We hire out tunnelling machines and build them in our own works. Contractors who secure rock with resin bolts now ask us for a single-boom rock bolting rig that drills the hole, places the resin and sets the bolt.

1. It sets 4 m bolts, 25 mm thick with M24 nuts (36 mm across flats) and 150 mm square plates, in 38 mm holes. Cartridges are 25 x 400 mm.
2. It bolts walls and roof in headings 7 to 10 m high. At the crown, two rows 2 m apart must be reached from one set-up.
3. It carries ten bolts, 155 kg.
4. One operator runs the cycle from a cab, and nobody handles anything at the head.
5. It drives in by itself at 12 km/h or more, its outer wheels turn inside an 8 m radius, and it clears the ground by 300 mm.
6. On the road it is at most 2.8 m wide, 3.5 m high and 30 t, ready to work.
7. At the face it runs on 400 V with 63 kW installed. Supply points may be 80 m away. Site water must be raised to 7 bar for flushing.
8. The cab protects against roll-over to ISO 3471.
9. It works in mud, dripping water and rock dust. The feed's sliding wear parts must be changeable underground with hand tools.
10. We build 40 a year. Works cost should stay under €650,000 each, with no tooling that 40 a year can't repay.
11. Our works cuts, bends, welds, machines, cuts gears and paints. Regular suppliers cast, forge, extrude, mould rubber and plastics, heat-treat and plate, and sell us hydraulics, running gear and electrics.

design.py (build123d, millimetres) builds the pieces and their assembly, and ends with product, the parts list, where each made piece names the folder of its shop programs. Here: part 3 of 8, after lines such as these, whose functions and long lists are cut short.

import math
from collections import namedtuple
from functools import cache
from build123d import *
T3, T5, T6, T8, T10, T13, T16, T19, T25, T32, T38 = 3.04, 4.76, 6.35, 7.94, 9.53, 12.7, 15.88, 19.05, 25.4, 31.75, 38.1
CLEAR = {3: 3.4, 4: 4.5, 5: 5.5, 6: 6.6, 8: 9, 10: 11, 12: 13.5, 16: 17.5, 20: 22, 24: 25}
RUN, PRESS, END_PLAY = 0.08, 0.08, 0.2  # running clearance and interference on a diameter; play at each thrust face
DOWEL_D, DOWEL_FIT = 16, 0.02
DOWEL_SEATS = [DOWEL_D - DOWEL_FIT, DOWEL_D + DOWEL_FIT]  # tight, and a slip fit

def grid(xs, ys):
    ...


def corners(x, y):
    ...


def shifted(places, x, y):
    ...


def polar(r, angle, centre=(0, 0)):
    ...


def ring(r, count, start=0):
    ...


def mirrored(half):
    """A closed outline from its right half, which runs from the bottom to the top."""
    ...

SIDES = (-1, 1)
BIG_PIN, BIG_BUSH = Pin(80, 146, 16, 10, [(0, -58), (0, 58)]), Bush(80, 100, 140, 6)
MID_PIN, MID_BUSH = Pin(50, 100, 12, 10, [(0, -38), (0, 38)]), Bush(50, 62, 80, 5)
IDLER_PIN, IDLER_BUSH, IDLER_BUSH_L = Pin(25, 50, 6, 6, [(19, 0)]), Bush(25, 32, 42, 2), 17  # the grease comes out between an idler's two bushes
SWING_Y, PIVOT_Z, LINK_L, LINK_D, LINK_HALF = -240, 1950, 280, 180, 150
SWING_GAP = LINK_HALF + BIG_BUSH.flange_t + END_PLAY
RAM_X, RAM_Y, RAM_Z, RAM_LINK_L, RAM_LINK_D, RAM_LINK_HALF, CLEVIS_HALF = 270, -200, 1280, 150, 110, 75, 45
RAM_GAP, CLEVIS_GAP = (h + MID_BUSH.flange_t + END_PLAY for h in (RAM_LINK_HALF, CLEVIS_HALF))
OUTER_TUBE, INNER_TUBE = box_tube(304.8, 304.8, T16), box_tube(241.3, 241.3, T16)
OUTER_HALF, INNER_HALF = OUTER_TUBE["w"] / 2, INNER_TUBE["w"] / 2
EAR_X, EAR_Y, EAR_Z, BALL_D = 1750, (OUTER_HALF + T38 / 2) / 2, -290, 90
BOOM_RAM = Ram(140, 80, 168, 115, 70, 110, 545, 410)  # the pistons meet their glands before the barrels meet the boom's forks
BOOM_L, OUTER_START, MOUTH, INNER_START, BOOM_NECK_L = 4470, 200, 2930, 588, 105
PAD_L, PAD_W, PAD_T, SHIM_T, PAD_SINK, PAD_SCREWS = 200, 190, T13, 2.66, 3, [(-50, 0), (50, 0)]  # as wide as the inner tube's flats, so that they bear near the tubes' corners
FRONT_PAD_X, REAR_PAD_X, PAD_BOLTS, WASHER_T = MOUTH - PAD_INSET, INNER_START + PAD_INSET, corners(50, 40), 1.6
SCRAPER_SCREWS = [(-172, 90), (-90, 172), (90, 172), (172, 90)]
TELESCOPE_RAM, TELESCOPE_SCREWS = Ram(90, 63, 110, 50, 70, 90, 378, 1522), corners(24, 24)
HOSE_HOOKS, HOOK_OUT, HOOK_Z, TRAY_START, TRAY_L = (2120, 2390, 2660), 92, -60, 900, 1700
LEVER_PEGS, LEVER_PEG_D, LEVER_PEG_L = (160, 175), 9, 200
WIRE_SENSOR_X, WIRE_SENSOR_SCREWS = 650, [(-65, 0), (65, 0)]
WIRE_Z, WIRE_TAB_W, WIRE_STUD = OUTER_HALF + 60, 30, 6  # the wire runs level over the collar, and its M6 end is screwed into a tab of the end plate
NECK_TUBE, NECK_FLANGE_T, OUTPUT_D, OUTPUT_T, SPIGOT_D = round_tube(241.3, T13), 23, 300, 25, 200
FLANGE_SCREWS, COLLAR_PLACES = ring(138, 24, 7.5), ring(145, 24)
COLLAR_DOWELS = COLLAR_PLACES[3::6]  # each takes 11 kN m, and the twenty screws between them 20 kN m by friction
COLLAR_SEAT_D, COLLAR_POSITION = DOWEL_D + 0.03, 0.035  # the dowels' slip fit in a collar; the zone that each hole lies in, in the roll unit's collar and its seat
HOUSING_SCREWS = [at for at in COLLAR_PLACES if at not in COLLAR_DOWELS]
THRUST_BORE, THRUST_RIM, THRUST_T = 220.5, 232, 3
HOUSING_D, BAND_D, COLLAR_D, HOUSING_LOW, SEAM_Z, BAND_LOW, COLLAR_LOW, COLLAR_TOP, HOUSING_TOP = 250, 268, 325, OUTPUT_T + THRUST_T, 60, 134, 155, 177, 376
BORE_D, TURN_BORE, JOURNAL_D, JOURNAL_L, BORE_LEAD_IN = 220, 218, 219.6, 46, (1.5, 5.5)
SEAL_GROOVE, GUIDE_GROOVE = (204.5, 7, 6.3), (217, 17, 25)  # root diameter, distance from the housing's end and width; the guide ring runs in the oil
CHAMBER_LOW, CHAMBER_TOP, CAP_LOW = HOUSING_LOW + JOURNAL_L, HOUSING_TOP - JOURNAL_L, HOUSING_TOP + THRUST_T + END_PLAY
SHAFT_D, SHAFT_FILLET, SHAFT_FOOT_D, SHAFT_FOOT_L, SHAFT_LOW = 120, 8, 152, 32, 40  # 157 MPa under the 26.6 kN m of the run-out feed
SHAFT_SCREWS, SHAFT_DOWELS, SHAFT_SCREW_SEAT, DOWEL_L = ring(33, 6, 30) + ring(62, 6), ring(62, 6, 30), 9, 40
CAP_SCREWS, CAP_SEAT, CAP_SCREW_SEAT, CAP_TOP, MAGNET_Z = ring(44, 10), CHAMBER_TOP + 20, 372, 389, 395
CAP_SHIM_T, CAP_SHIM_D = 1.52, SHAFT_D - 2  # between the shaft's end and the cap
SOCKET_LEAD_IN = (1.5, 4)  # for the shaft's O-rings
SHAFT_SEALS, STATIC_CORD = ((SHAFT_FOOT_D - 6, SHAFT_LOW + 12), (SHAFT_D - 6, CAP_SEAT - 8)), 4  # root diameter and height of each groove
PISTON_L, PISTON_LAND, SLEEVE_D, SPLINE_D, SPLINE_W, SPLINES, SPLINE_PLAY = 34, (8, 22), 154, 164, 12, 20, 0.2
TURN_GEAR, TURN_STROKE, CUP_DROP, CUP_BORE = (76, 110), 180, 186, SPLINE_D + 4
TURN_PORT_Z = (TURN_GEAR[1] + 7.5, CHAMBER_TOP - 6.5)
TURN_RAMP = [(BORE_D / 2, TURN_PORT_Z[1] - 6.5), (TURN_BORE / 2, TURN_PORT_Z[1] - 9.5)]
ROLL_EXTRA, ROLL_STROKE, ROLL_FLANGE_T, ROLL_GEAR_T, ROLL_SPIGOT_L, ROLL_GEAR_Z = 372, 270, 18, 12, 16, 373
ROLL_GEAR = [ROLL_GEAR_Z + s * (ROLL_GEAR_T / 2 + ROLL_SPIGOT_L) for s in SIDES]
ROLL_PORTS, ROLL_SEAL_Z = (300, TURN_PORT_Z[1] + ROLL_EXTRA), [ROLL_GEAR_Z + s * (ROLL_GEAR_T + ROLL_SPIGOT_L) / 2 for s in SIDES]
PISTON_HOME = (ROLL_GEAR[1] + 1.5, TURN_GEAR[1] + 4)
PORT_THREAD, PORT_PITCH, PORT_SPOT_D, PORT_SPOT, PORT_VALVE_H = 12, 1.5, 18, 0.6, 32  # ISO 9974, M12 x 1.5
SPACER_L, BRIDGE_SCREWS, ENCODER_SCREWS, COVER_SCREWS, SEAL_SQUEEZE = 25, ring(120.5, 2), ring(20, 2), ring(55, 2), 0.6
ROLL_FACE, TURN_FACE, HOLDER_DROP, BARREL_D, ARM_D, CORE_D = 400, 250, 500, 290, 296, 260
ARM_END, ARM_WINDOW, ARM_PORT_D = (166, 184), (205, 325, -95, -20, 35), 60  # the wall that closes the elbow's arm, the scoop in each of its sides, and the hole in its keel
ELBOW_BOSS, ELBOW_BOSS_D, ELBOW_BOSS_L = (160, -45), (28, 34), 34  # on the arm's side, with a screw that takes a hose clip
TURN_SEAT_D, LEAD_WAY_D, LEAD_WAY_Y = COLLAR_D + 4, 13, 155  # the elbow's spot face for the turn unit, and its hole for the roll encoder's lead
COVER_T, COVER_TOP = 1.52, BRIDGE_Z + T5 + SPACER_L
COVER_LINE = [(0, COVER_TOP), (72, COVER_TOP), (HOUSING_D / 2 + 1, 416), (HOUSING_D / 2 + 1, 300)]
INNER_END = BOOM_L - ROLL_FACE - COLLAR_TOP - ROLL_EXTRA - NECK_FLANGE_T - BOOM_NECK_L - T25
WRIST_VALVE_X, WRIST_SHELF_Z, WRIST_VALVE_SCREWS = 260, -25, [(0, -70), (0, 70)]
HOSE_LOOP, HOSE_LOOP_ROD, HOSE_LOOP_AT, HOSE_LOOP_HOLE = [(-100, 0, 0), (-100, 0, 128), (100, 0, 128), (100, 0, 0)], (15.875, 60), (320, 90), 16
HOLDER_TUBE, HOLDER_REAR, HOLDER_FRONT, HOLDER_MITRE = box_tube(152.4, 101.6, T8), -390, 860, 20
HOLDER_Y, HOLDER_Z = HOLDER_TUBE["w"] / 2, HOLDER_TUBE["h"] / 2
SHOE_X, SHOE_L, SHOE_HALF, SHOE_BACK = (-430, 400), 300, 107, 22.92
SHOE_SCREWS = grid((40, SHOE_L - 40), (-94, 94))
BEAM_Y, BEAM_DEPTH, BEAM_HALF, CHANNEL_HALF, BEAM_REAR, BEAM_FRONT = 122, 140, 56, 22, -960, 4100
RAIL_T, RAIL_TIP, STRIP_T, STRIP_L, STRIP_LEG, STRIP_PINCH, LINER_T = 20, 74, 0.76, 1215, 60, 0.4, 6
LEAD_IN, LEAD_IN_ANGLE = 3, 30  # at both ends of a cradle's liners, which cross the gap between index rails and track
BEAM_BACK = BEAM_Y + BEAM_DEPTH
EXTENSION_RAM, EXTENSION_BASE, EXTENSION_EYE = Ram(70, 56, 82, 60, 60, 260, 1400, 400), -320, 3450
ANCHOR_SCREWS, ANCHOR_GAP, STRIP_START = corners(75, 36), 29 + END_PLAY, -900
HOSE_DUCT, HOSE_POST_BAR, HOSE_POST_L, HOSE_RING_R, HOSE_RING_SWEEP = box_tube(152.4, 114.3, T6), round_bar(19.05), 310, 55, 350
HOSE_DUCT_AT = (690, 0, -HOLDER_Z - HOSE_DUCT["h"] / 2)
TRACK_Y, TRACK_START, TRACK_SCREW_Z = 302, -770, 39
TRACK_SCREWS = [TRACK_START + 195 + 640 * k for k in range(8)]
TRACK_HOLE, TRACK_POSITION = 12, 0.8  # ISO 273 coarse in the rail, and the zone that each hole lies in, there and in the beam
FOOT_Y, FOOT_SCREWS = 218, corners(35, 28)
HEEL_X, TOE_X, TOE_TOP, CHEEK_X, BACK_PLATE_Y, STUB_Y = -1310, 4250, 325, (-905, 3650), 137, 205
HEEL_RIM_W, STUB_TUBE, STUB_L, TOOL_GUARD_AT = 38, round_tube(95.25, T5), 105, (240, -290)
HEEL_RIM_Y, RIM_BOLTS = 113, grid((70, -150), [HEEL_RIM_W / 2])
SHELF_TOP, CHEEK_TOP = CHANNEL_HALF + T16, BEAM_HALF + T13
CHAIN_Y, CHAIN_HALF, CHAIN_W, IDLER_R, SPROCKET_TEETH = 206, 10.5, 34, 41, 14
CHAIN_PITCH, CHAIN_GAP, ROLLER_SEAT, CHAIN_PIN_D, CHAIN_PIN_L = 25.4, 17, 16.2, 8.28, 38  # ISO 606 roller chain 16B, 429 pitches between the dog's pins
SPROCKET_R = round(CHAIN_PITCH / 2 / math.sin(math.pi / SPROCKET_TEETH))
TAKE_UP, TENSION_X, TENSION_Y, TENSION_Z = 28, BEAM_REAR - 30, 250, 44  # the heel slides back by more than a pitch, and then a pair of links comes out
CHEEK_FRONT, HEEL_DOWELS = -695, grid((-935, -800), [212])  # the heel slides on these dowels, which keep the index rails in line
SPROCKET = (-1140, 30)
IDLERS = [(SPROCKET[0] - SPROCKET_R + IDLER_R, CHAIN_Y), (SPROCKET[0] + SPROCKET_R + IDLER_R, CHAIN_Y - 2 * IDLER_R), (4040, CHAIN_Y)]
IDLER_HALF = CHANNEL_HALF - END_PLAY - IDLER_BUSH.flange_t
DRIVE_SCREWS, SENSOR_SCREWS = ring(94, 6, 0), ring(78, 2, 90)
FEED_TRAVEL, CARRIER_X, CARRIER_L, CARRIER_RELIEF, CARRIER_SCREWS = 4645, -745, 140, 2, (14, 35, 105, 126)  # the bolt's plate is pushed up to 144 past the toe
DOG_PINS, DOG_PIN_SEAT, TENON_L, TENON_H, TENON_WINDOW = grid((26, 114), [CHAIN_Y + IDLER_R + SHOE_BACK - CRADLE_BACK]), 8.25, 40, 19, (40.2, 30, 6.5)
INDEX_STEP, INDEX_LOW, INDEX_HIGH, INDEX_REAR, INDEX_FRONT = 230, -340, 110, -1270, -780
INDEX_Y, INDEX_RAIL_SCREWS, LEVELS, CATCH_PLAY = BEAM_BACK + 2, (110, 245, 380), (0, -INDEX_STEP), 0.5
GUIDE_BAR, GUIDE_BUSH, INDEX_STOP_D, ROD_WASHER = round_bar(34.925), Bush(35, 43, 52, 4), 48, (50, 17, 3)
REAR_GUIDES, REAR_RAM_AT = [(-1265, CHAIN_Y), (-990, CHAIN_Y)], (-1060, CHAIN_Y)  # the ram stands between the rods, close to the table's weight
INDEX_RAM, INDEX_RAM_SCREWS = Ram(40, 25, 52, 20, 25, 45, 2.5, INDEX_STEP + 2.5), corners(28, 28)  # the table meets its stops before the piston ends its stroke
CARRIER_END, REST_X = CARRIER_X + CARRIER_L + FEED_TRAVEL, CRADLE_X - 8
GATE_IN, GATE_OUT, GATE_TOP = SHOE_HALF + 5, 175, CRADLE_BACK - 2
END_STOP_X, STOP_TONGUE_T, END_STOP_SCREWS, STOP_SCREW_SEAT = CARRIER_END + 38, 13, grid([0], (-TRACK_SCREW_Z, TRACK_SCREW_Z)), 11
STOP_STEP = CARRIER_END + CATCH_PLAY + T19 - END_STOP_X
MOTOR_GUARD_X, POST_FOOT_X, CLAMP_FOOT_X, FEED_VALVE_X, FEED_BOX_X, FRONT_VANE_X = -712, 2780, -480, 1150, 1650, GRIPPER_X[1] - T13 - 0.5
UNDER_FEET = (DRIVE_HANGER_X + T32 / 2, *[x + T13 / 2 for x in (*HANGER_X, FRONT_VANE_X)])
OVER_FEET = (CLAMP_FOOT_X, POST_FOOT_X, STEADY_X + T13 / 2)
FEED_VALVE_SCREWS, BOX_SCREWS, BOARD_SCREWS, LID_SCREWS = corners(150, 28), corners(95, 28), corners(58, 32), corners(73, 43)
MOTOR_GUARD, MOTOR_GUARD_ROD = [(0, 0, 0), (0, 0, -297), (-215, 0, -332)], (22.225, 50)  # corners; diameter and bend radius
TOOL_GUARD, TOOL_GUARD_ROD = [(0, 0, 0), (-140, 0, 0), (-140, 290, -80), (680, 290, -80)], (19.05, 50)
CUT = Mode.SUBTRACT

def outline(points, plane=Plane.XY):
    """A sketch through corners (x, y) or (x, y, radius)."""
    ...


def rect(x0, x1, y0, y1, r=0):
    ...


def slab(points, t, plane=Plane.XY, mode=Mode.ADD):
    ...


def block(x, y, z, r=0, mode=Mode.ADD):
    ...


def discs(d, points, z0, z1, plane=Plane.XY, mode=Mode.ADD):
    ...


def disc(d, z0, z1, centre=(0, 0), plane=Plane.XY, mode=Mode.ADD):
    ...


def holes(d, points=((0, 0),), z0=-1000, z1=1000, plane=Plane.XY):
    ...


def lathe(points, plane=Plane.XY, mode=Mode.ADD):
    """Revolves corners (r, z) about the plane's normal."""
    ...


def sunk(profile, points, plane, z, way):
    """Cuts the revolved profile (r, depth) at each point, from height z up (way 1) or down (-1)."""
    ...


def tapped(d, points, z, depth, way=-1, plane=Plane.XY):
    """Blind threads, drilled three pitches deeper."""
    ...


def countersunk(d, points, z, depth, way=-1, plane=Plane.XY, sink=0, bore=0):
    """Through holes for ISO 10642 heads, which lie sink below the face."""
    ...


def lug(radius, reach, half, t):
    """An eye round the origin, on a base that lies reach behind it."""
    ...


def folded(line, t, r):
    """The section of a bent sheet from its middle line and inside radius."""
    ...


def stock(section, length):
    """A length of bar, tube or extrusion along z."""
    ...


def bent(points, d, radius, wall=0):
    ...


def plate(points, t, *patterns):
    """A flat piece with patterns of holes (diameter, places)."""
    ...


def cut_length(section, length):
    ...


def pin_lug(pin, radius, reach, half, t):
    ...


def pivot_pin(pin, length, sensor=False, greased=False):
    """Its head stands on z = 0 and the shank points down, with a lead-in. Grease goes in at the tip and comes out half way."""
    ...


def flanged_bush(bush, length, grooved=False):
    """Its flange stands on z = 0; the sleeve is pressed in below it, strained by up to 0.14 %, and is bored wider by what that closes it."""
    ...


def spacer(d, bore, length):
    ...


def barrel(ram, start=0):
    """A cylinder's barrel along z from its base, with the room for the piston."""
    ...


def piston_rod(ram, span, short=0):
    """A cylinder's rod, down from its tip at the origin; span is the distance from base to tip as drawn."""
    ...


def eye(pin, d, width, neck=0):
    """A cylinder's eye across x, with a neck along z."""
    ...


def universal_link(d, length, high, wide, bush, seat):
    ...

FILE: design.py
BOOM_LINK = (LINK_D, LINK_L, LINK_HALF, OUTER_HALF - BIG_BUSH.flange_t - END_PLAY, BIG_BUSH, 66)
RAM_LINK = (RAM_LINK_D, RAM_LINK_L, RAM_LINK_HALF, CLEVIS_HALF, MID_BUSH, 38)


def make_boom_link():
    with BuildPart() as piece:
        add(universal_link(*BOOM_LINK))
        holes(LEVER_PEG_D, grid(LEVER_PEGS, [0]), 40, LINK_D / 2)  # for the sensors' pegs
        holes(LEVER_PEG_D, [(LINK_L - r, 0) for r in LEVER_PEGS], 36, LINK_D / 2, Plane.XZ)
    return piece.part


@cache
def make_ram_link():
    return universal_link(*RAM_LINK)


@cache
def make_boom_bush():
    return flanged_bush(BIG_BUSH, BOOM_LINK[-1] - 1, grooved=True)


@cache
def make_link_bush():
    return flanged_bush(MID_BUSH, RAM_LINK[-1] - 1, grooved=True)


def make_swing_pin():
    return pivot_pin(BIG_PIN, 2 * (SWING_GAP + T38), sensor=True)


def make_lift_pin():
    return pivot_pin(BIG_PIN, 2 * (OUTER_HALF + T38), sensor=True)


@cache
def make_link_pin():
    return pivot_pin(MID_PIN, 2 * (RAM_GAP + T32))


@cache
def make_clevis_pin():
    return pivot_pin(MID_PIN, BOOM_RAM.outer)


def make_ear_pin():
    return pivot_pin(MID_PIN, 2 * (OUTER_HALF + T38))


@cache
def make_angle_sensor():
    with BuildPart() as piece:
        lathe([(0, -16), (5, -16), (5, 0), (34, 0), (34, 36, 5), (0, 36)])
        lathe([(0, 19.9), (8.1, 19.9), (8.1, 30.1), (5.04, 30.1), (5.04, 36), (0, 36)], mode=CUT)
    return piece.part


@cache
def make_sensor_lever():
    """Its two pegs stand in the boom link, which turns it."""
    with BuildPart() as piece:
        lathe([(0, 20), (8, 20), (8, 30), (5, 30), (5, 37), (0, 37)])
        block((-9, LEVER_PEGS[1] + 9), (-9, 9), (37, 43), 6)
        discs(LEVER_PEG_D - 0.1, grid(LEVER_PEGS, [0]), 37 - LEVER_PEG_L, 37)
    return piece.part


@cache
def make_boom_barrel():
    half = BOOM_RAM.outer / 2
    with BuildPart() as piece:
        barrel(BOOM_RAM, 85)
        for s in SIDES:
            slab([(-55, -55, 54), (55, -55, 54), (55, 95), (-55, 95)], half - CLEVIS_GAP, Plane.YZ.offset(min(s * half, s * CLEVIS_GAP)))
        holes(MID_PIN.d, plane=Plane.YZ)
        holes(MID_PIN.screw, MID_PIN.screws, half - 25, half, Plane.YZ)
    return piece.part


@cache
def make_boom_rod():
    with BuildPart() as piece:
        piston_rod(BOOM_RAM, RAM_SPAN, 60)
        disc(140, -25, 25, plane=Plane.YZ)
        Sphere(BALL_D / 2 + 0.04, mode=CUT)
    return piece.part


@cache
def make_rod_ball():
    half = OUTER_HALF - EAR_Y - 0.1
    with BuildPart() as piece:
        Sphere(BALL_D / 2)
        disc(60, -half, half)
        holes(MID_PIN.d)
    return piece.part


def make_outer_boom():
    with BuildPart() as piece:
        stock(OUTER_TUBE, MOUTH - OUTER_START)
        for plane in (Plane.YZ, Plane.XZ):
            holes(CLEAR[8], [(v, FRONT_PAD_X - OUTER_START + u) for u, v in PAD_BOLTS], plane=plane)
        holes(8, [(0, WIRE_SENSOR_X - OUTER_START + u) for u, _ in WIRE_SENSOR_SCREWS], -OUTER_HALF, 0, Plane.XZ)
    return piece.part


@cache
def make_boom_fork():
    with BuildPart() as piece:
        lug(148, 720, 105, T38)
        holes(BIG_PIN.d)
        holes(BIG_PIN.screw, BIG_PIN.screws)
    return piece.part


def make_boom_bulkhead():
    return plate(rect(-OUTER_HALF, OUTER_HALF, -OUTER_HALF, OUTER_HALF, 24), T25, (CLEAR[16], TELESCOPE_SCREWS), (50, [(0, 95)]))


@cache
def make_boom_ear():
    return pin_lug(MID_PIN, 75, -EAR_Z - 20, 330, T38)


def make_centre_ear():
    with BuildPart() as piece:
        lug(75, -EAR_Z - OUTER_HALF, 220, T38)
        holes(MID_PIN.d)
    return piece.part


def make_boom_collar():
    half = OUTER_HALF + 0.15
    with BuildPart() as piece:
        slab(rect(-195, 195, -195, 195, 45), T25)
        slab(rect(-half, half, -half, half, OUTER_TUBE["r"]), T25, mode=CUT)
        holes(10, [(x, s * y) for x, y in SCRAPER_SCREWS for s in SIDES])
    return piece.part


@cache
def make_scraper():
    half, r = INNER_HALF + 1, INNER_TUBE["r"]
    return plate([(-195, 1), (-half, 1), (-half, half, r), (half, half, r), (half, 1), (195, 1), (195, 195, 45), (-195, 195, 45)], T10, (CLEAR[10], SCRAPER_SCREWS))


@cache
def make_front_pad():
    """Bolted into the mouth by its threads. The same pad serves at the inner tube's rear end, screwed on through its countersinks."""
    with BuildPart() as piece:
        slab(rect(-PAD_L / 2, PAD_L / 2, -PAD_W / 2, PAD_W / 2, 10), PAD_T)
        holes(8, PAD_BOLTS)
        countersunk(10, PAD_SCREWS, PAD_T, PAD_T, sink=PAD_SINK)
    return piece.part


@cache
def make_washer():
    return spacer(16, 8.4, WASHER_T)  # ISO 7089 M8

@cache
def make_pad_shim():
    """Drawn for tubes of nominal size; it is cut from sheet of 0.5 to 6 to suit the tubes as measured, and changed as the pads wear."""
    return plate(rect(-PAD_L / 2, PAD_L / 2, -PAD_W / 2, PAD_W / 2, 10), SHIM_T, (CLEAR[8], PAD_BOLTS), (CLEAR[10], PAD_SCREWS))


def make_inner_boom():
    with BuildPart() as piece:
        stock(INNER_TUBE, INNER_END - INNER_START)
        for plane in (Plane.YZ, Plane.XZ):
            holes(10, [(0, REAR_PAD_X - INNER_START + u) for u, _ in PAD_SCREWS], plane=plane)
    return piece.part


def make_boom_end_plate():
    half, tab = 135, WIRE_TAB_W / 2
    return plate(mirrored([(half, -half, 30), (half, half, 30), (tab, half, 15), (tab, WIRE_Z + tab, 10)]), T25, (CLEAR[16], TELESCOPE_SCREWS), (WIRE_STUD, [(0, WIRE_Z)]))


def make_boom_neck():
    return cut_length(NECK_TUBE, BOOM_NECK_L)


@cache
def make_neck_flange():
    r, bore = OUTPUT_D / 2, SPIGOT_D / 2 + 0.05
    with BuildPart() as piece:
        lathe([(bore, 0), (r - 2, 0), (r, 2), (r, NECK_FLANGE_T - 1), (r - 1, NECK_FLANGE_T), (bore + 1, NECK_FLANGE_T), (bore, NECK_FLANGE_T - 1)])
        holes(CLEAR[12], FLANGE_SCREWS)
    return piece.part


def make_telescope_barrel():
    with BuildPart() as piece:
        barrel(TELESCOPE_RAM)
        holes(16, TELESCOPE_SCREWS, 0, 36)
    return piece.part


def make_telescope_rod():
    with BuildPart() as piece:
        piston_rod(TELESCOPE_RAM, INNER_END - OUTER_START)
        disc(105, -45, 0)
        holes(16, TELESCOPE_SCREWS, -36, 0)
    return piece.part


def make_wire_sensor():
    with BuildPart() as piece:
        block((-80, 80), (-35, 35), (0, 6), 6)
        block((-48, 48), (-35, 35), (0, 80), 8)
        holes(CLEAR[8], WIRE_SENSOR_SCREWS)
    return piece.part


def make_hose_tray():
    with BuildPart() as piece:
        slab(folded([(-105, 50), (-105, T5 / 2), (105, T5 / 2), (105, 50)], T5, 6), TRAY_L)
    return piece.part


@cache
def make_hose_hook():
    with BuildPart() as piece:
        lug(86, HOOK_OUT, 65, T10)
        holes(144)
    return piece.part


# ================================================================ Wrist: two rotary units in a cast elbow
TURN_PORTS = [Plane((HOUSING_D / 2 - PORT_SPOT, 0, z), (0, 1, 0), (1, 0, 0)) for z in TURN_PORT_Z]
ROLL_PORT_SEATS = [Plane((0, PORT_SPOT - HOUSING_D / 2, z), (1, 0, 0), (0, -1, 0)) for z in ROLL_PORTS]


def oil_port(seat):
    """A tapped port with a spot face for its valve."""
    holes(PORT_THREAD, z0=-30, z1=0, plane=seat)
    holes(PORT_SPOT_D, z0=0, z1=2, plane=seat)


def tight_seats(places, face):
    """Blind holes that grip half a dowel each, drilled on past the reamer."""
    seat, core, reamed = DOWEL_SEATS[0] / 2, (DOWEL_D - 0.5) / 2, DOWEL_L / 2 + 1
    sunk([(0, 0), (seat, 0), (seat, reamed), (core, reamed), (core, reamed + 3), (0, reamed + 3 + 0.6 * core)], places, face, 0, 1)


def spline_outline(root, tip, width):
    """The corners round a set of straight-sided splines."""
    flank = lambda d, s: (d / 2, s * math.degrees(math.asin(width / d)))
    return [polar(r, 360 * k / SPLINES + a) for k in range(SPLINES) for r, a in (flank(root, -1), flank(tip, -1), flank(tip, 1), flank(root, 1))]


RING_SPLINES = spline_outline(SLEEVE_D - 2, SPLINE_D + 2 * SPLINE_PLAY, SPLINE_W + SPLINE_PLAY)


def housing_foot():
    """The corners round a housing's lower end, from the bore outward, with the lead-in for the seals."""
    r, bore, (flare, lead) = HOUSING_D / 2, BORE_D / 2, BORE_LEAD_IN
    return [(bore, HOUSING_LOW + lead), (bore + flare, HOUSING_LOW), (r - 0.5, HOUSING_LOW), (r, HOUSING_LOW + 0.5)]


def housing_head(lower, extra, band=HOUSING_D):
    """The corners that close a housing's section over its collar and its upper end, and the holes there."""
    r, collar, bore, (flare, lead) = HOUSING_D / 2, COLLAR_D / 2, BORE_D / 2, BORE_LEAD_IN
    upper = [(band / 2, COLLAR_LOW), (collar - 1, COLLAR_LOW), (collar, COLLAR_LOW + 1), (collar, COLLAR_TOP), (r, COLLAR_TOP), (r, HOUSING_TOP - 0.5), (r - 0.5, HOUSING_TOP),
             (bore + flare, HOUSING_TOP), (bore, HOUSING_TOP - lead)]
    lathe([*lower, *shifted(upper, 0, extra)])
    holes(CLEAR[12], HOUSING_SCREWS, COLLAR_LOW + extra, COLLAR_TOP + extra)
    holes(COLLAR_SEAT_D, COLLAR_DOWELS, COLLAR_LOW + extra, COLLAR_TOP + extra)
    tapped(4, BRIDGE_SCREWS, HOUSING_TOP + extra, 10)


def turn_housing_blank():
    """Its bore widens on a ramp below the upper port, so that the piston's seal passes the port untouched."""
    r, gear, (low, high) = HOUSING_D / 2, (SLEEVE_D + SPLINE_PLAY) / 2, TURN_GEAR
    inside = [*TURN_RAMP, (TURN_BORE / 2, high), (gear, high), (gear, low), (BORE_D / 2, low)]
    outside = [(r, SEAM_Z), (r - 2, SEAM_Z), (r - 2, SEAM_Z + 4), (r, SEAM_Z + 4), (r, BAND_LOW), (BAND_D / 2 - 3, BAND_LOW), (BAND_D / 2, BAND_LOW + 3)]
    with BuildPart() as piece:
        housing_head([*inside, *housing_foot(), *outside], 0, BAND_D)
        holes(19, HOUSING_SCREWS, COLLAR_LOW, COLLAR_LOW + 12)
        for seat in TURN_PORTS:
            oil_port(seat)
    return piece.part


def make_rotary_housing():
    with BuildPart() as piece:
        add(turn_housing_blank())
        slab(RING_SPLINES, TURN_GEAR[1] - TURN_GEAR[0], Plane.XY.offset(TURN_GEAR[0]), CUT)  # 64 MPa on the flanks at full pressure
    return piece.part


def roll_flange(way):
    """The corners of the flange that meets the ring gear from above (way 1) or below (-1), from the bore outward."""
    bore, r, (flare, lead) = BORE_D / 2, OUTPUT_D / 2, BORE_LEAD_IN
    return [(u, ROLL_GEAR_Z + way * (ROLL_GEAR_T / 2 + v)) for u, v in ((bore, lead - 1), (bore + flare, 0), (r - 1, 0), (r, 1), (r, ROLL_FLANGE_T), (HOUSING_D / 2, ROLL_FLANGE_T))]


def make_roll_housing():
    with BuildPart() as piece:
        housing_head(roll_flange(1), ROLL_EXTRA)
        holes(12, FLANGE_SCREWS, ROLL_GEAR_Z, ROLL_GEAR_Z + ROLL_GEAR_T / 2 + ROLL_FLANGE_T)
        oil_port(ROLL_PORT_SEATS[1])
    return piece.part


def make_roll_barrel():
    with BuildPart() as piece:
        lathe([*housing_foot(), *roll_flange(-1)[::-1]])
        holes(CLEAR[12], FLANGE_SCREWS)
        oil_port(ROLL_PORT_SEATS[0])
    return piece.part


@cache
def make_port_valve():
    """Held on the port by its hollow screw, so that no hose holds the head."""
    with BuildPart() as piece:
        lathe([(0, -12), (PORT_THREAD / 2, -12), (PORT_THREAD / 2, 0), (8.5, 0), (8.5, 6), (0, 6)])
        block((-18, 18), (-14, 14), (6, PORT_VALVE_H), 3)
    return piece.part


def seal_groove(root, z):
    """For an O-ring of 4, squeezed by a quarter."""
    lathe(rect(root / 2, root / 2 + 5, z - 2.7, z + 2.7), mode=CUT)


def journal(end, way):
    """A journal's flank from the housing's end inward, with the grooves of its pressure seal and its guide ring."""
    r = JOURNAL_D / 2
    grooves = [corner for root, at, width in (SEAL_GROOVE, GUIDE_GROOVE) for corner in ((r, at), (root / 2, at), (root / 2, at + width), (r, at + width))]
    return [(u, end + way * v) for u, v in (*grooves, (r, JOURNAL_L - 1), (r - 1, JOURNAL_L))]


def output(drop, inside):
    """The flange that carries a shaft's foot, which stands drop lower than usual."""
    r, spigot, socket, low, mouth = OUTPUT_D / 2, SPIGOT_D / 2, SHAFT_FOOT_D / 2 + 0.05, SHAFT_LOW - drop, CHAMBER_LOW - drop
    with BuildPart() as piece:
        lathe([(0, -6 - drop), (spigot - 1, -6 - drop), (spigot, -5 - drop), (spigot, 0), (r - 1, 0), (r, 1), (r, OUTPUT_T - 3), (r - 3, OUTPUT_T), (JOURNAL_D / 2, OUTPUT_T),
               *journal(HOUSING_LOW, 1), *inside, (socket + SOCKET_LEAD_IN[0], mouth), (socket, mouth - SOCKET_LEAD_IN[1]), (socket, low), (0, low)])
        holes(12, FLANGE_SCREWS)
        holes(CLEAR[16], SHAFT_SCREWS)
        holes(25, SHAFT_SCREWS, -6 - drop, SHAFT_SCREW_SEAT - drop)
        holes(DOWEL_D, SHAFT_DOWELS)
    return piece.part


def make_output_flange():
    return output(0, [])


def make_output_cup():
    return output(CUP_DROP, [(CUP_BORE / 2 + 1, CHAMBER_LOW), (CUP_BORE / 2, CHAMBER_LOW - 1), (CUP_BORE / 2, CHAMBER_LOW - CUP_DROP)])


@cache
def make_end_cap():
    """Bolted down on the shaft's end, over the shim that sets the end play."""
    socket, rim, floor = SHAFT_D / 2 + 0.05, THRUST_RIM / 2, CAP_SEAT + CAP_SHIM_T
    with BuildPart() as piece:
        lathe([(0, MAGNET_Z), (0, floor), (socket, floor), (socket, CHAMBER_TOP + SOCKET_LEAD_IN[1]), (socket + SOCKET_LEAD_IN[0], CHAMBER_TOP), *journal(HOUSING_TOP, -1)[::-1], (JOURNAL_D / 2, CAP_LOW),
               (rim, CAP_LOW), (rim, CAP_TOP - 1), (rim - 1, CAP_TOP), (10, CAP_TOP), (10, MAGNET_Z)])
        holes(CLEAR[16], CAP_SCREWS)
        holes(25, CAP_SCREWS, CAP_SCREW_SEAT, CAP_TOP)
    return piece.part


@cache
def make_cap_shim():
    """Drawn for a unit of nominal lengths; it is cut from the sheet that leaves 0.1 to 0.3 of end play in the unit as measured."""
    with BuildPart() as piece:
        disc(CAP_SHIM_D, 0, CAP_SHIM_T)
        holes(CLEAR[16], CAP_SCREWS)
    return piece.part


@cache
def make_pressure_seal():
    root, _, width = SEAL_GROOVE
    return spacer(BORE_D, root, width - 0.2)


@cache
def make_rotary_bearing():
    root, _, width = GUIDE_GROOVE
    return spacer(BORE_D - RUN, root, width - 0.2)


@cache
def make_thrust_washer():
    with BuildPart() as piece:
        disc(THRUST_RIM, 0, THRUST_T)
        holes(THRUST_BORE)
    return piece.part


@cache
def make_dirt_seal():
    return spacer(HOUSING_D - 2, THRUST_RIM + 2, THRUST_T + SEAL_SQUEEZE)


def make_roll_ring_gear():
    with BuildPart() as piece:
        disc(BORE_D - RUN, *ROLL_GEAR)
        disc(OUTPUT_D, ROLL_GEAR_Z - ROLL_GEAR_T / 2, ROLL_GEAR_Z + ROLL_GEAR_T / 2)
        holes(SLEEVE_D + SPLINE_PLAY)
        slab(RING_SPLINES, ROLL_GEAR[1] - ROLL_GEAR[0], Plane.XY.offset(ROLL_GEAR[0]), CUT)
        holes(CLEAR[12], FLANGE_SCREWS)
        for z in ROLL_SEAL_Z:
            seal_groove(BORE_D - 6, z)
    return piece.part


def sleeve_piston(d, length):
    """Its head seals on the smooth bore and the smooth part of the shaft, and is relieved where it passes the ports. The sleeve slides in the ring gear and screws the shaft round."""
    bore, head, (low, high) = (SHAFT_D + RUN) / 2, (d - RUN) / 2, PISTON_LAND
    with BuildPart() as piece:  # the helical splines between sleeve and shaft are left plain
        slab(spline_outline(SLEEVE_D, SPLINE_D, SPLINE_W), length, Plane.XY.offset(-length))
        lathe([(0, 0), (head - 5, 0), (head - 5, low), (head, low), (head, high), (head - 5, high), (head - 5, PISTON_L), (0, PISTON_L)])
        holes(2 * bore)
    return piece.part


def make_spline_piston():
    return sleeve_piston(TURN_BORE, PISTON_HOME[1] + TURN_STROKE - TURN_GEAR[0])


def make_roll_piston():
    return sleeve_piston(BORE_D, PISTON_HOME[0] + ROLL_STROKE - ROLL_GEAR[0])


def actuator_shaft(drop, extra):
    """Bought with a soft foot and no dowel holes: these are drilled and reamed at assembly, through the flange that is screwed to it."""
    low, foot, r, top = SHAFT_LOW - drop, SHAFT_FOOT_D / 2, SHAFT_D / 2, CAP_SEAT + extra
    with BuildPart() as piece:
        lathe([(0, low), (foot - 1, low), (foot, low + 1), (foot, low + SHAFT_FOOT_L), (r, low + SHAFT_FOOT_L, SHAFT_FILLET), (r, top - 1), (r - 1, top), (0, top)])
        for (d, z), shift in zip(SHAFT_SEALS, (-drop, extra)):  # O-rings keep the oil from the screws and the dowels
            seal_groove(d, z + shift)
        holes(16, SHAFT_SCREWS, low, low + 25)
        tight_seats(SHAFT_DOWELS, Plane.XY.offset(low))
        holes(16, CAP_SCREWS, top - 38, top)
    return piece.part


def make_spline_shaft():
    return actuator_shaft(CUP_DROP, 0)


def make_roll_shaft():
    return actuator_shaft(0, ROLL_EXTRA)


@cache
def static_seal(root):
    with BuildPart() as piece:
        Torus((root + STATIC_CORD) / 2, STATIC_CORD / 2)
    return piece.part


def make_foot_seal():
    return static_seal(SHAFT_SEALS[0][0])


def make_cap_seal():
    return static_seal(SHAFT_SEALS[1][0])


def make_flange_seal():
    return static_seal(BORE_D - 6)


@cache
def make_encoder_magnet():
    with BuildPart() as piece:
        disc(12, 0, 2)
    return piece.part


@cache
def make_bridge_spacer():
    return spacer(8, CLEAR[4], SPACER_L)


@cache
def make_encoder_bridge():
    return plate([(-125, -8, 5), (-40, -30), (40, -30), (125, -8, 5), (125, 8, 5), (40, 30), (-40, 30), (-125, 8, 5)], T5, (CLEAR[4], BRIDGE_SCREWS), (4, COVER_SCREWS + ENCODER_SCREWS), (22, [(0, 0)]))


@cache
def make_wrist_encoder():
    with BuildPart() as piece:
        lathe([(0, -7), (10.8, -7), (10.8, 0), (28, 0), (28, 6), (15, 6), (15, 24), (0, 24)])
        holes(CLEAR[4], ENCODER_SCREWS)
    return piece.part


def make_turn_cover():
    (_, top), (flat, _), (r, shoulder), (_, low) = COVER_LINE
    t = COVER_T / 2
    with BuildPart() as piece:
        lathe(folded([(0, top + t), (flat, top + t), (r + t, shoulder + t), (r + t, low)], COVER_T, 12))
        holes(CLEAR[4], COVER_SCREWS)
        holes(14)
        holes(PORT_SPOT_D + 2, z0=0, z1=10, plane=TURN_PORTS[1].offset(-2))
    return piece.part


ELBOW_FACE = COLLAR_TOP - TURN_FACE
ALONG_ROLL = Plane((0, 0, 0), (1, 0, 0), (0, 1, 0))
ELBOW_SEATS = (Plane.XY.offset(ELBOW_FACE), ALONG_ROLL.offset(ROLL_FACE).reverse())
BOSS_FACE = Plane((-ARM_D / 2, *ELBOW_BOSS), (0, 1, 0), (-1, 0, 0))


def elbow_body():
    collar, r, arm = COLLAR_D / 2, BARREL_D / 2, ARM_D / 2
    lathe([(0, ELBOW_FACE), (collar, ELBOW_FACE), (collar, ELBOW_FACE + 30, 4), (r, ELBOW_FACE + 38, 8), (r, 50, 4), (r - 25, 62), (0, 62)])
    lathe([(0, ROLL_FACE), (collar, ROLL_FACE), (collar, ROLL_FACE - 30, 4), (arm, ROLL_FACE - 39, 8), (arm, 180, 200), (106, 40), (0, 40)], ALONG_ROLL)
    lathe([(0, 0), (ELBOW_BOSS_D[0] / 2, 0, 3), (ELBOW_BOSS_D[1] / 2, -ELBOW_BOSS_L), (0, -ELBOW_BOSS_L)], BOSS_FACE)


def elbow_room(stock_left=0):
    """The two bores and the passage between them. The arm is a closed tube, with a keel under its two scoops and a wall at its end."""
    pilot, r, land = HOUSING_D / 2 + 0.05 - stock_left, CORE_D / 2, 20 - 1.2 * stock_left
    with BuildPart() as room:
        lathe([(0, ARM_END[1] + 1), (r - 3, ARM_END[1] + 1), (r - 3, ARM_END[0] - 1, 6), (85, 146, 20), (70, 70), (0, 70)], ALONG_ROLL)
        split(bisect_by=Plane.XY.offset(-36))
        lathe([(0, -190), (pilot, -190), (pilot, ELBOW_FACE + land), (r, ELBOW_FACE + 26), (r, 190), (0, 190)])
        lathe([(0, ROLL_FACE + 70), (pilot, ROLL_FACE + 70), (pilot, ROLL_FACE - land), (r, ROLL_FACE - 26), (r, ARM_END[1]), (0, ARM_END[1])], ALONG_ROLL)
        disc(2 * ARM_END[0], -190, ELBOW_FACE - 2.5)
        slab(rect(*ARM_WINDOW), 320, Plane.YZ.offset(-160))
        disc(ARM_PORT_D, -190, 0, (0, ROLL_FACE + COLLAR_TOP + ROLL_EXTRA - ROLL_PORTS[1]))
    return room.part


def make_elbow():
    with BuildPart() as piece:
        elbow_body()
        add(elbow_room(), mode=CUT)
        holes(TURN_SEAT_D, z0=-190, z1=ELBOW_FACE)
        tapped(12, HOUSING_SCREWS, ELBOW_FACE, 26, way=1)
        tapped(12, HOUSING_SCREWS, ROLL_FACE, 26, plane=ALONG_ROLL)
        for seat in ELBOW_SEATS:
            tight_seats(COLLAR_DOWELS, seat)
        holes(HOSE_LOOP_HOLE, [(x, HOSE_LOOP_AT[0]) for x, _, _ in HOSE_LOOP[::3]], z0=0)
        holes(LEAD_WAY_D, [(LEAD_WAY_Y, 0)], 0, COLLAR_D / 2, Plane.YZ)
        tapped(8, [(0, 0)], 0, 22, plane=BOSS_FACE)
    return piece.part


def make_wrist_shelf():
    with BuildPart() as piece:
        block((122, WRIST_VALVE_X + 70), (-90, 90), (0, T10), 5)
        holes(BARREL_D)
        holes(10, [(WRIST_VALVE_X + x, y) for x, y in WRIST_VALVE_SCREWS])
    return piece.part


def make_wrist_valves():
    with BuildPart() as piece:
        block((-60, 60), (-88, 88), (0, T10), 8)
        block((-55, 55), (-55, 55), (0, 150), 6)
        discs(38, corners(28, 28), 150, 185)
        discs(30, grid((-25, 25), (45, 110)), 55, 75, Plane.XZ)
        holes(CLEAR[10], WRIST_VALVE_SCREWS)
    return piece.part


def make_hose_loop():
    with BuildPart() as piece:
        bent(HOSE_LOOP, *HOSE_LOOP_ROD)
    return piece.part


# ================================================================ Feed holder
NECK_TOP, NECK_BORE = HOLDER_DROP - TURN_FACE - NECK_FLANGE_T, 106


def neck_body(top=NECK_TOP):
    r = NECK_TUBE["d"] / 2
    lathe([(0, -HOLDER_Z), (r - 4.5, -HOLDER_Z), (r + 1, top), (0, top)])
    for s in SIDES:
        slab([(s * 83, -HOLDER_Z - 5), (s * 133, -HOLDER_Z - 5), (s * 133, 150)], 300, Plane.YZ.offset(-150), CUT)


def neck_room():
    """The bore, and the saddle that straddles the holder."""
    with BuildPart() as room:
        lathe([(0, HOLDER_Z - 1), (NECK_BORE, HOLDER_Z - 1), (NECK_BORE, NECK_TOP + 70), (0, NECK_TOP + 70)])
        block((-160, 160), (-HOLDER_Y - 0.5, HOLDER_Y + 0.5), (-110, HOLDER_Z))
        for s in SIDES:
            block(sorted((s * 78, s * 160)), (-110, 110), (-110, HOLDER_Z))
    return room.part


def make_holder_neck():
    with BuildPart() as piece:
        neck_body()
        add(neck_room(), mode=CUT)
    return piece.part


def make_holder_tube():
    with BuildPart() as piece:
        stock(HOLDER_TUBE, HOLDER_FRONT - HOLDER_REAR + 50)
        split(bisect_by=Plane((0, 0, HOLDER_FRONT - HOLDER_REAR), z_dir=(-math.sin(math.radians(HOLDER_MITRE)), 0, math.cos(math.radians(HOLDER_MITRE)))), keep=Keep.BOTTOM)
        holes(CLEAR[24], [(0, HOLDER_FRONT - EXTENSION_BASE)], plane=Plane.XZ)
    return piece.part


@cache
def make_shoe_seat():
    return plate(rect(0, SHOE_L, -SHOE_HALF, SHOE_HALF, 12), T16, (CLEAR[12], SHOE_SCREWS))


def make_hose_duct():
    return cut_length(HOSE_DUCT, HOLDER_FRONT - HOSE_DUCT_AT[0])


def slide_section():
    """The aluminium clasp that shoes and cradles are cut from; x runs from its back to its claws."""
    pocket, top = SHOE_BACK + RAIL_T + 2 + 2 * LINER_T, RAIL_TIP + 1 + LINER_T
    half = [(0, SHOE_HALF - 2), (2, SHOE_HALF), (pocket + 8, SHOE_HALF), (pocket + 16, SHOE_HALF - 12), (pocket + 16, STRIP_LEG), (pocket, STRIP_LEG), (pocket, top), (SHOE_BACK, top)]
    return {"type": "polygon", "outline": half + [(x, -y) for x, y in reversed(half)]}


LINER_AT = SHOE_BACK + LINER_T + 1 + RAIL_T / 2


def slide(length):
    stock(slide_section(), length)
    for s in SIDES:
        holes(8, [(LINER_AT, length / 2)], *sorted((s * RAIL_TIP, s * SHOE_HALF)), Plane.XZ)
        sunk([(0, 0), (9, 0), (4, 5), (0, 5)], [(LINER_AT, length / 2)], Plane.XZ, s * SHOE_HALF, -s)


@cache
def make_shoe():
    with BuildPart() as piece:
        slide(SHOE_L)
        tapped(12, [(v, u) for u, v in SHOE_SCREWS], 0, 24, way=1, plane=Plane.YZ)
    return piece.part


def liner_section():
    inner, outer, low = RAIL_T / 2 + 1, RAIL_T / 2 + 1 + LINER_T - 0.05, STRIP_LEG - RAIL_TIP
    return {"type": "polygon", "outline": [(-outer, low), (-inner, low), (-inner, 1), (inner, 1), (inner, low), (outer, low), (outer, 1 + LINER_T), (-outer, 1 + LINER_T)]}


def liner(length, flared=False):
    with BuildPart() as piece:
        stock(liner_section(), length)
        holes(8.2, [(0, length / 2)], plane=Plane.XZ)
        half, depth = RAIL_T / 2 + 1 + LEAD_IN, LEAD_IN / math.tan(math.radians(LEAD_IN_ANGLE))
        for end in (Plane.XY, Plane((0, 0, length), (-1, 0, 0), (0, 0, -1))) if flared else ():
            extrude(outline(rect(-half, half, -30, 1 + LEAD_IN, LEAD_IN + 0.5), end), depth, dir=end.z_dir, taper=LEAD_IN_ANGLE, mode=CUT)
    return piece.part


@cache
def make_shoe_liner():
    return liner(SHOE_L)


def make_extension_barrel():
    with BuildPart() as piece:
        barrel(EXTENSION_RAM, 40)
        eye(CLEAR[24], 56, HOLDER_TUBE["h"] - 2 * T8 - 0.4)
        disc(40, 18, 45)
    return piece.part


def make_extension_rod():
    with BuildPart() as piece:
        piston_rod(EXTENSION_RAM, EXTENSION_EYE - EXTENSION_BASE, 60)
        disc(40, -60, -18)
        eye(CLEAR[24], 56, 2 * (ANCHOR_GAP - END_PLAY))
    return piece.part


def make_anchor_plate():
    return plate(rect(-95, 95, -52, 52, 10), T13, (CLEAR[10], ANCHOR_SCREWS))


@cache
def make_anchor_lug():
    with BuildPart() as piece:
        lug(34, BEAM_Y - T13, 55, T13)
        holes(CLEAR[24])
    return piece.part


# ================================================================ Feed beam and its drive
def rail_tip(x):
    """The corners of the tip of a rail that starts at x, from its near face round to the far one."""
    return [(x, RAIL_TIP - 1.5), (x + 1.5, RAIL_TIP), (x + RAIL_T - 1.5, RAIL_TIP), (x + RAIL_T, RAIL_TIP - 1.5)]


def beam_section():
    half = [*rail_tip(0), (RAIL_T, BEAM_HALF), (BEAM_DEPTH, BEAM_HALF), (BEAM_DEPTH, CHANNEL_HALF), (RAIL_T, CHANNEL_HALF)]
    return {"type": "polygon", "outline": half + [(x, -y) for x, y in reversed(half)], "holes": [rect(30, 100, *sorted((s * 28, s * 40))) for s in SIDES]}  # cells


def make_feed_beam():
    spots = lambda xs, pattern: [(FOOT_Y - BEAM_Y + v, x - BEAM_REAR + u) for x in xs for u, v in pattern]
    under = spots((*UNDER_FEET, *CHEEK_X), FOOT_SCREWS)
    over = spots((*OVER_FEET, *CHEEK_X), FOOT_SCREWS) + spots([FEED_VALVE_X], FEED_VALVE_SCREWS) + spots([FEED_BOX_X], BOX_SCREWS)
    idler_x, idler_y = IDLERS[2][0] - BEAM_REAR, CHAIN_Y - BEAM_Y
    with BuildPart() as piece:
        stock(beam_section(), BEAM_FRONT - BEAM_REAR)
        for s, places in ((1, under), (-1, over)):
            holes(10, [p for p in places if p[0] < 100], *sorted((s * 35, s * BEAM_HALF)), Plane.XZ)
            holes(10, [p for p in places if p[0] > 100], *sorted((0, s * BEAM_HALF)), Plane.XZ)
            holes(DOWEL_SEATS[0], [(y - BEAM_Y, x - BEAM_REAR) for x, y in HEEL_DOWELS], *sorted((s * 35, s * BEAM_HALF)), Plane.XZ)
        tapped(10, grid((-TRACK_SCREW_Z, TRACK_SCREW_Z), [x - BEAM_REAR for x in TRACK_SCREWS]), BEAM_DEPTH, 24, plane=Plane.YZ)
        tapped(10, [(v, EXTENSION_EYE - BEAM_REAR + u) for u, v in ANCHOR_SCREWS], 0, 20, way=1, plane=Plane.YZ)
        holes(IDLER_PIN.d, [(idler_y, idler_x)], plane=Plane.XZ)
    return piece.part


def rail_section(base):
    """A tool rail that stands on the face at y = base."""
    tip = TRACK_Y - base
    return {"type": "polygon", "outline": [(0, CHANNEL_HALF), (0, BEAM_HALF), (tip, BEAM_HALF), *rail_tip(tip), (tip + RAIL_T, CHANNEL_HALF)]}


def rail(base, length, screws, stop, bore=CLEAR[10]):
    height = TRACK_Y + RAIL_T - base
    with BuildPart() as piece:
        stock(rail_section(base), length)
        countersunk(10, [(TRACK_SCREW_Z, z) for z in screws], height, height, plane=Plane.YZ, bore=bore)
        tapped(10, [(TRACK_SCREW_Z, z) for z in (stop, length - stop)], height, 24, plane=Plane.YZ)
    return piece.part


@cache
def make_track_rail():
    return rail(BEAM_BACK, BEAM_FRONT - TRACK_START, [x - TRACK_START for x in TRACK_SCREWS], BEAM_FRONT - END_STOP_X, TRACK_HOLE)


@cache
def make_index_rail():
    return rail(INDEX_Y + T13, INDEX_FRONT - INDEX_REAR, INDEX_RAIL_SCREWS, REST_X - INDEX_REAR)


def make_end_stop():
    """Its low tongue stops the carrier, its step the cradle's catch bar."""
    with BuildPart() as piece:
        block((CARRIER_END - END_STOP_X, 25), (-54, 54), (0, STOP_TONGUE_T))
        block((STOP_STEP, 25), (-54, 54), (0, T25))
        holes(CLEAR[10], END_STOP_SCREWS)
        holes(18, END_STOP_SCREWS, STOP_SCREW_SEAT, T25)
    return piece.part


@cache
def make_gate():
    """Stands on a rear cheek beside the carrier, and stops the rear catch bar of the cradle that is out of line."""
    low = CHEEK_TOP
    return plate([(FOOT_Y - 40, low), (FOOT_Y + 40, low), (BEAM_BACK + 10, GATE_IN, 8), (GATE_TOP, GATE_IN, 3), (GATE_TOP, GATE_OUT, 3), (GATE_TOP - 40, GATE_OUT, 20), (FOOT_Y - 40, low + 30)], T19)


def wear_strip(length):
    """Its legs are bent closer than the rail is thick, and so clip it on."""
    half, low = (RAIL_T + STRIP_T) / 2, STRIP_LEG - RAIL_TIP
    with BuildPart() as piece:
        slab(folded([(STRIP_PINCH - half, low), (-half, STRIP_T / 2), (half, STRIP_T / 2), (half - STRIP_PINCH, low)], STRIP_T, 1), length)
    return piece.part


@cache
def make_wear_strip():
    return wear_strip(STRIP_L)


@cache
def make_index_strip():
    return wear_strip(INDEX_FRONT - INDEX_REAR)


@cache
def make_beam_foot():
    return plate(rect(-50, 50, -43, 43, 8), T10, (CLEAR[10], FOOT_SCREWS))

def cheek_screws(k):
    return [(CHEEK_X[k] + u, FOOT_Y + v) for u, v in FOOT_SCREWS]


@cache
def make_rear_cheek():
    near, step = BACK_PLATE_Y + T13, CHEEK_X[0] + 70
    with BuildPart() as piece:
        slab([(HEEL_X, near), (step, near, 10), (step, 172, 10), (CHEEK_FRONT, 172, 10), (CHEEK_FRONT, BEAM_BACK, 10), (HEEL_X, BEAM_BACK)], T13)
        holes(GUIDE_BUSH.outer, REAR_GUIDES)
        holes(70, IDLERS[:1])
        holes(34, [REAR_RAM_AT])
        holes(CLEAR[8], shifted(INDEX_RAM_SCREWS, *REAR_RAM_AT))
        with BuildSketch():
            for places, width in ((cheek_screws(0), CLEAR[10]), (HEEL_DOWELS, DOWEL_D + 0.05)):
                with Locations(shifted(places, TAKE_UP / 2, 0)):
                    SlotCenterToCenter(TAKE_UP, width)
        extrude(amount=T13, mode=CUT)
    return piece.part


@cache
def make_tension_block():
    """Its screw pushes the heel off the beam's end, and so tightens the chain."""
    return plate(rect(-12, 12, 0, 28), T19, (12, [(0, BEAM_HALF - TENSION_Z)]))


def shelf(*patterns):
    x, y = SPROCKET
    keepers = [(u + IDLER_PIN.screws[0][0], v) for u, v in IDLERS[:2]]
    return plate([(x - 125, BACK_PLATE_Y + T13), (x - 125, y - 35), (x - 55, y - 112, 20), (x + 60, y - 112, 20), (x + 140, y - 30), (x + 140, 165, 10), (x + 45, 165), (x + 30, 245, 25), (x - 55, 245, 25), (x - 65, BACK_PLATE_Y + T13)],
                 T16, (IDLER_PIN.d, IDLERS[:2]), (IDLER_PIN.screw, keepers), *[(d, [(x + u, y + v) for u, v in places]) for d, places in patterns])


def make_motor_shelf():
    return shelf((110.4, [(0, 0)]), (10, DRIVE_SCREWS))


def make_sensor_shelf():
    return shelf((130, [(0, 0)]), (6, SENSOR_SCREWS))


@cache
def make_shelf_web():
    return plate(rect(0, 85, -CHANNEL_HALF, CHANNEL_HALF), T10)


def make_upper_back_plate():
    return plate([(-1265, SHELF_TOP), (-1075, SHELF_TOP), (-1075, 90, 10), (-1265, 90, 10)], T13, (CLEAR[12], [(-1240, 70)]))


def make_lower_back_plate():
    return plate([(-1265, -SHELF_TOP), (-1265, -125, 15), (-1160, -125), (-1130, -160), (-1075, -160, 10), (-1075, -SHELF_TOP)], T13, (CLEAR[12], [(-1235, -105), (-1140, -105)]))


def make_feed_motor():
    with BuildPart() as piece:
        lathe([(20.04, -8), (55, -8), (55, 0), (105, 0), (105, 14), (84, 14), (82, 18), (82, 45), (84, 45), (84, 52), (82, 52), (82, 78, 12), (60, 92), (52, 92), (52, 130), (56, 130), (56, 150), (54.5, 150), (54.5, 153), (56, 153), (56, 172, 6), (0, 172), (0, 60), (26.1, 60), (26.1, 40), (20.04, 40)])
        block((-30, 30), (40, 68), (100, 160), 4)
        block((-22, 22), (-55, -40), (100, 124), 2)  # the pad for its rating plate
        plug = Plane.XZ.rotated((0, 0, 30))  # the reducer's oil plug
        disc(16, 78, 85, (0, 33), plug)
        holes(8, [(0, 33)], 80, 85, plug)
        holes(CLEAR[10], DRIVE_SCREWS)
    return piece.part


def make_feed_motor_shaft():
    with BuildPart() as piece:
        lathe([(0, -SHELF_TOP - 45), (20, -SHELF_TOP - 45), (20, 40.1), (26, 40.1), (26, 59.9), (0, 59.9)])
        block((0, 23), (-6, 6), (-SHELF_TOP - 20, -SHELF_TOP + 20))
    return piece.part


def make_sprocket():
    with BuildPart() as piece:
        disc(2 * SPROCKET_R + 14, -8, 8)
        holes(ROLLER_SEAT, ring(SPROCKET_R, SPROCKET_TEETH))
        holes(21, ring(SPROCKET_R + 8, SPROCKET_TEETH))
        disc(2 * (SPROCKET_R - CHAIN_HALF), -20, 20)
        holes(39.95)
        block((0, 23.2), (-6, 6), (-20, 20), mode=CUT)
    return piece.part


def make_feed_encoder():
    with BuildPart() as piece:
        slab(folded([(-90, -1.5), (-62, -1.5), (-62, -28), (62, -28), (62, -1.5), (90, -1.5)], 3, 3), 36, Plane.YZ.offset(-18))
        disc(46, -50, -10.5)
        block((-20, 20), (-20, 20), (-95, -50), 5)
        holes(CLEAR[6], SENSOR_SCREWS)
    return piece.part


def chain_path(out):
    """The chain's pitch line, moved outward by out."""
    far, back, (x, y), r = CHAIN_Y + IDLER_R + out, CHAIN_Y - IDLER_R - out, SPROCKET, IDLER_R + out
    front, rear, near, inner = IDLERS[2][0] + r, x - SPROCKET_R - out, y - SPROCKET_R - out, x + SPROCKET_R + out
    return [(front, far, r - 0.02), (rear, far, r), (rear, near, SPROCKET_R + out - 0.02), (inner, near, SPROCKET_R + out - 0.02), (inner, back, IDLER_R - out), (front, back, r - 0.02)]


def make_chain():
    """Both of its ends are pinned to the dog."""
    far = CHAIN_Y + IDLER_R
    with BuildPart() as piece:  # the side plates are drawn as two bands at rest, open where the dog and its pins travel with them; the rollers are left out where teeth pass
        slab(chain_path(CHAIN_HALF), CHAIN_W, Plane.XY.offset(-CHAIN_W / 2))
        slab(chain_path(-CHAIN_HALF), CHAIN_W, Plane.XY.offset(-CHAIN_W / 2), CUT)
        slab(chain_path(8), CHAIN_GAP, Plane.XY.offset(-CHAIN_GAP / 2), CUT)
        block((TRACK_START, IDLERS[2][0] + 5), (CHAIN_Y, BEAM_BACK), (-CHAIN_GAP / 2, CHAIN_GAP / 2), mode=CUT)
        with BuildSketch():
            SlotCenterPoint(((CARRIER_X + CARRIER_END) / 2, far), (CARRIER_X + DOG_PINS[0][0], far), CHAIN_PIN_D + 0.04)
        extrude(amount=CHAIN_W, both=True, mode=CUT)
    return piece.part


@cache
def make_chain_pin():
    with BuildPart() as piece:
        disc(CHAIN_PIN_D, -CHAIN_PIN_L / 2, CHAIN_PIN_L / 2)
    return piece.part


@cache
def make_idler():
    """Hardened, as the chain rides on it with the edges of its plates."""
    r, bore, half = IDLER_R - CHAIN_HALF, IDLER_BUSH.outer / 2, IDLER_HALF
    with BuildPart() as piece:
        lathe([(bore + 0.5, -half), (r - 1, -half), (r, 1 - half), (r, half - 1), (r - 1, half), (bore + 0.5, half), (bore, half - 0.5), (bore, 0.5 - half)])
    return piece.part


@cache
def make_idler_bush():
    return flanged_bush(IDLER_BUSH, IDLER_BUSH_L)


@cache
def make_idler_pin():
    return pivot_pin(IDLER_PIN, 2 * SHELF_TOP, greased=True)


def make_front_idler_pin():
    return pivot_pin(IDLER_PIN, 2 * CHEEK_TOP, greased=True)


def make_heel_plate():
    return plate([(135, -325, 15), (BEAM_BACK, -325, 15), (BEAM_BACK, 215, 15), (185, 215, 20), (105, 100, 30), (105, -180, 30)], T13, (56, [(195, 105), (185, -150), (195, -235)]))


def make_heel_rim():
    with BuildPart() as piece:
        slab(folded([(250, 207), (190, 207), (HEEL_RIM_Y, 97), (HEEL_RIM_Y, -178), (141, -315)], T6, 12), HEEL_RIM_W)
        holes(8, RIM_BOLTS, HEEL_RIM_Y - T6, HEEL_RIM_Y + T6, Plane.YZ)
    return piece.part


def make_heel_stub():
    return cut_length(STUB_TUBE, STUB_L)


def make_tool_guard():
    with BuildPart() as piece:
        bent(TOOL_GUARD, *TOOL_GUARD_ROD)
    return piece.part


def make_motor_guard():
    with BuildPart() as piece:
        bent(MOTOR_GUARD, *MOTOR_GUARD_ROD)
    return piece.part
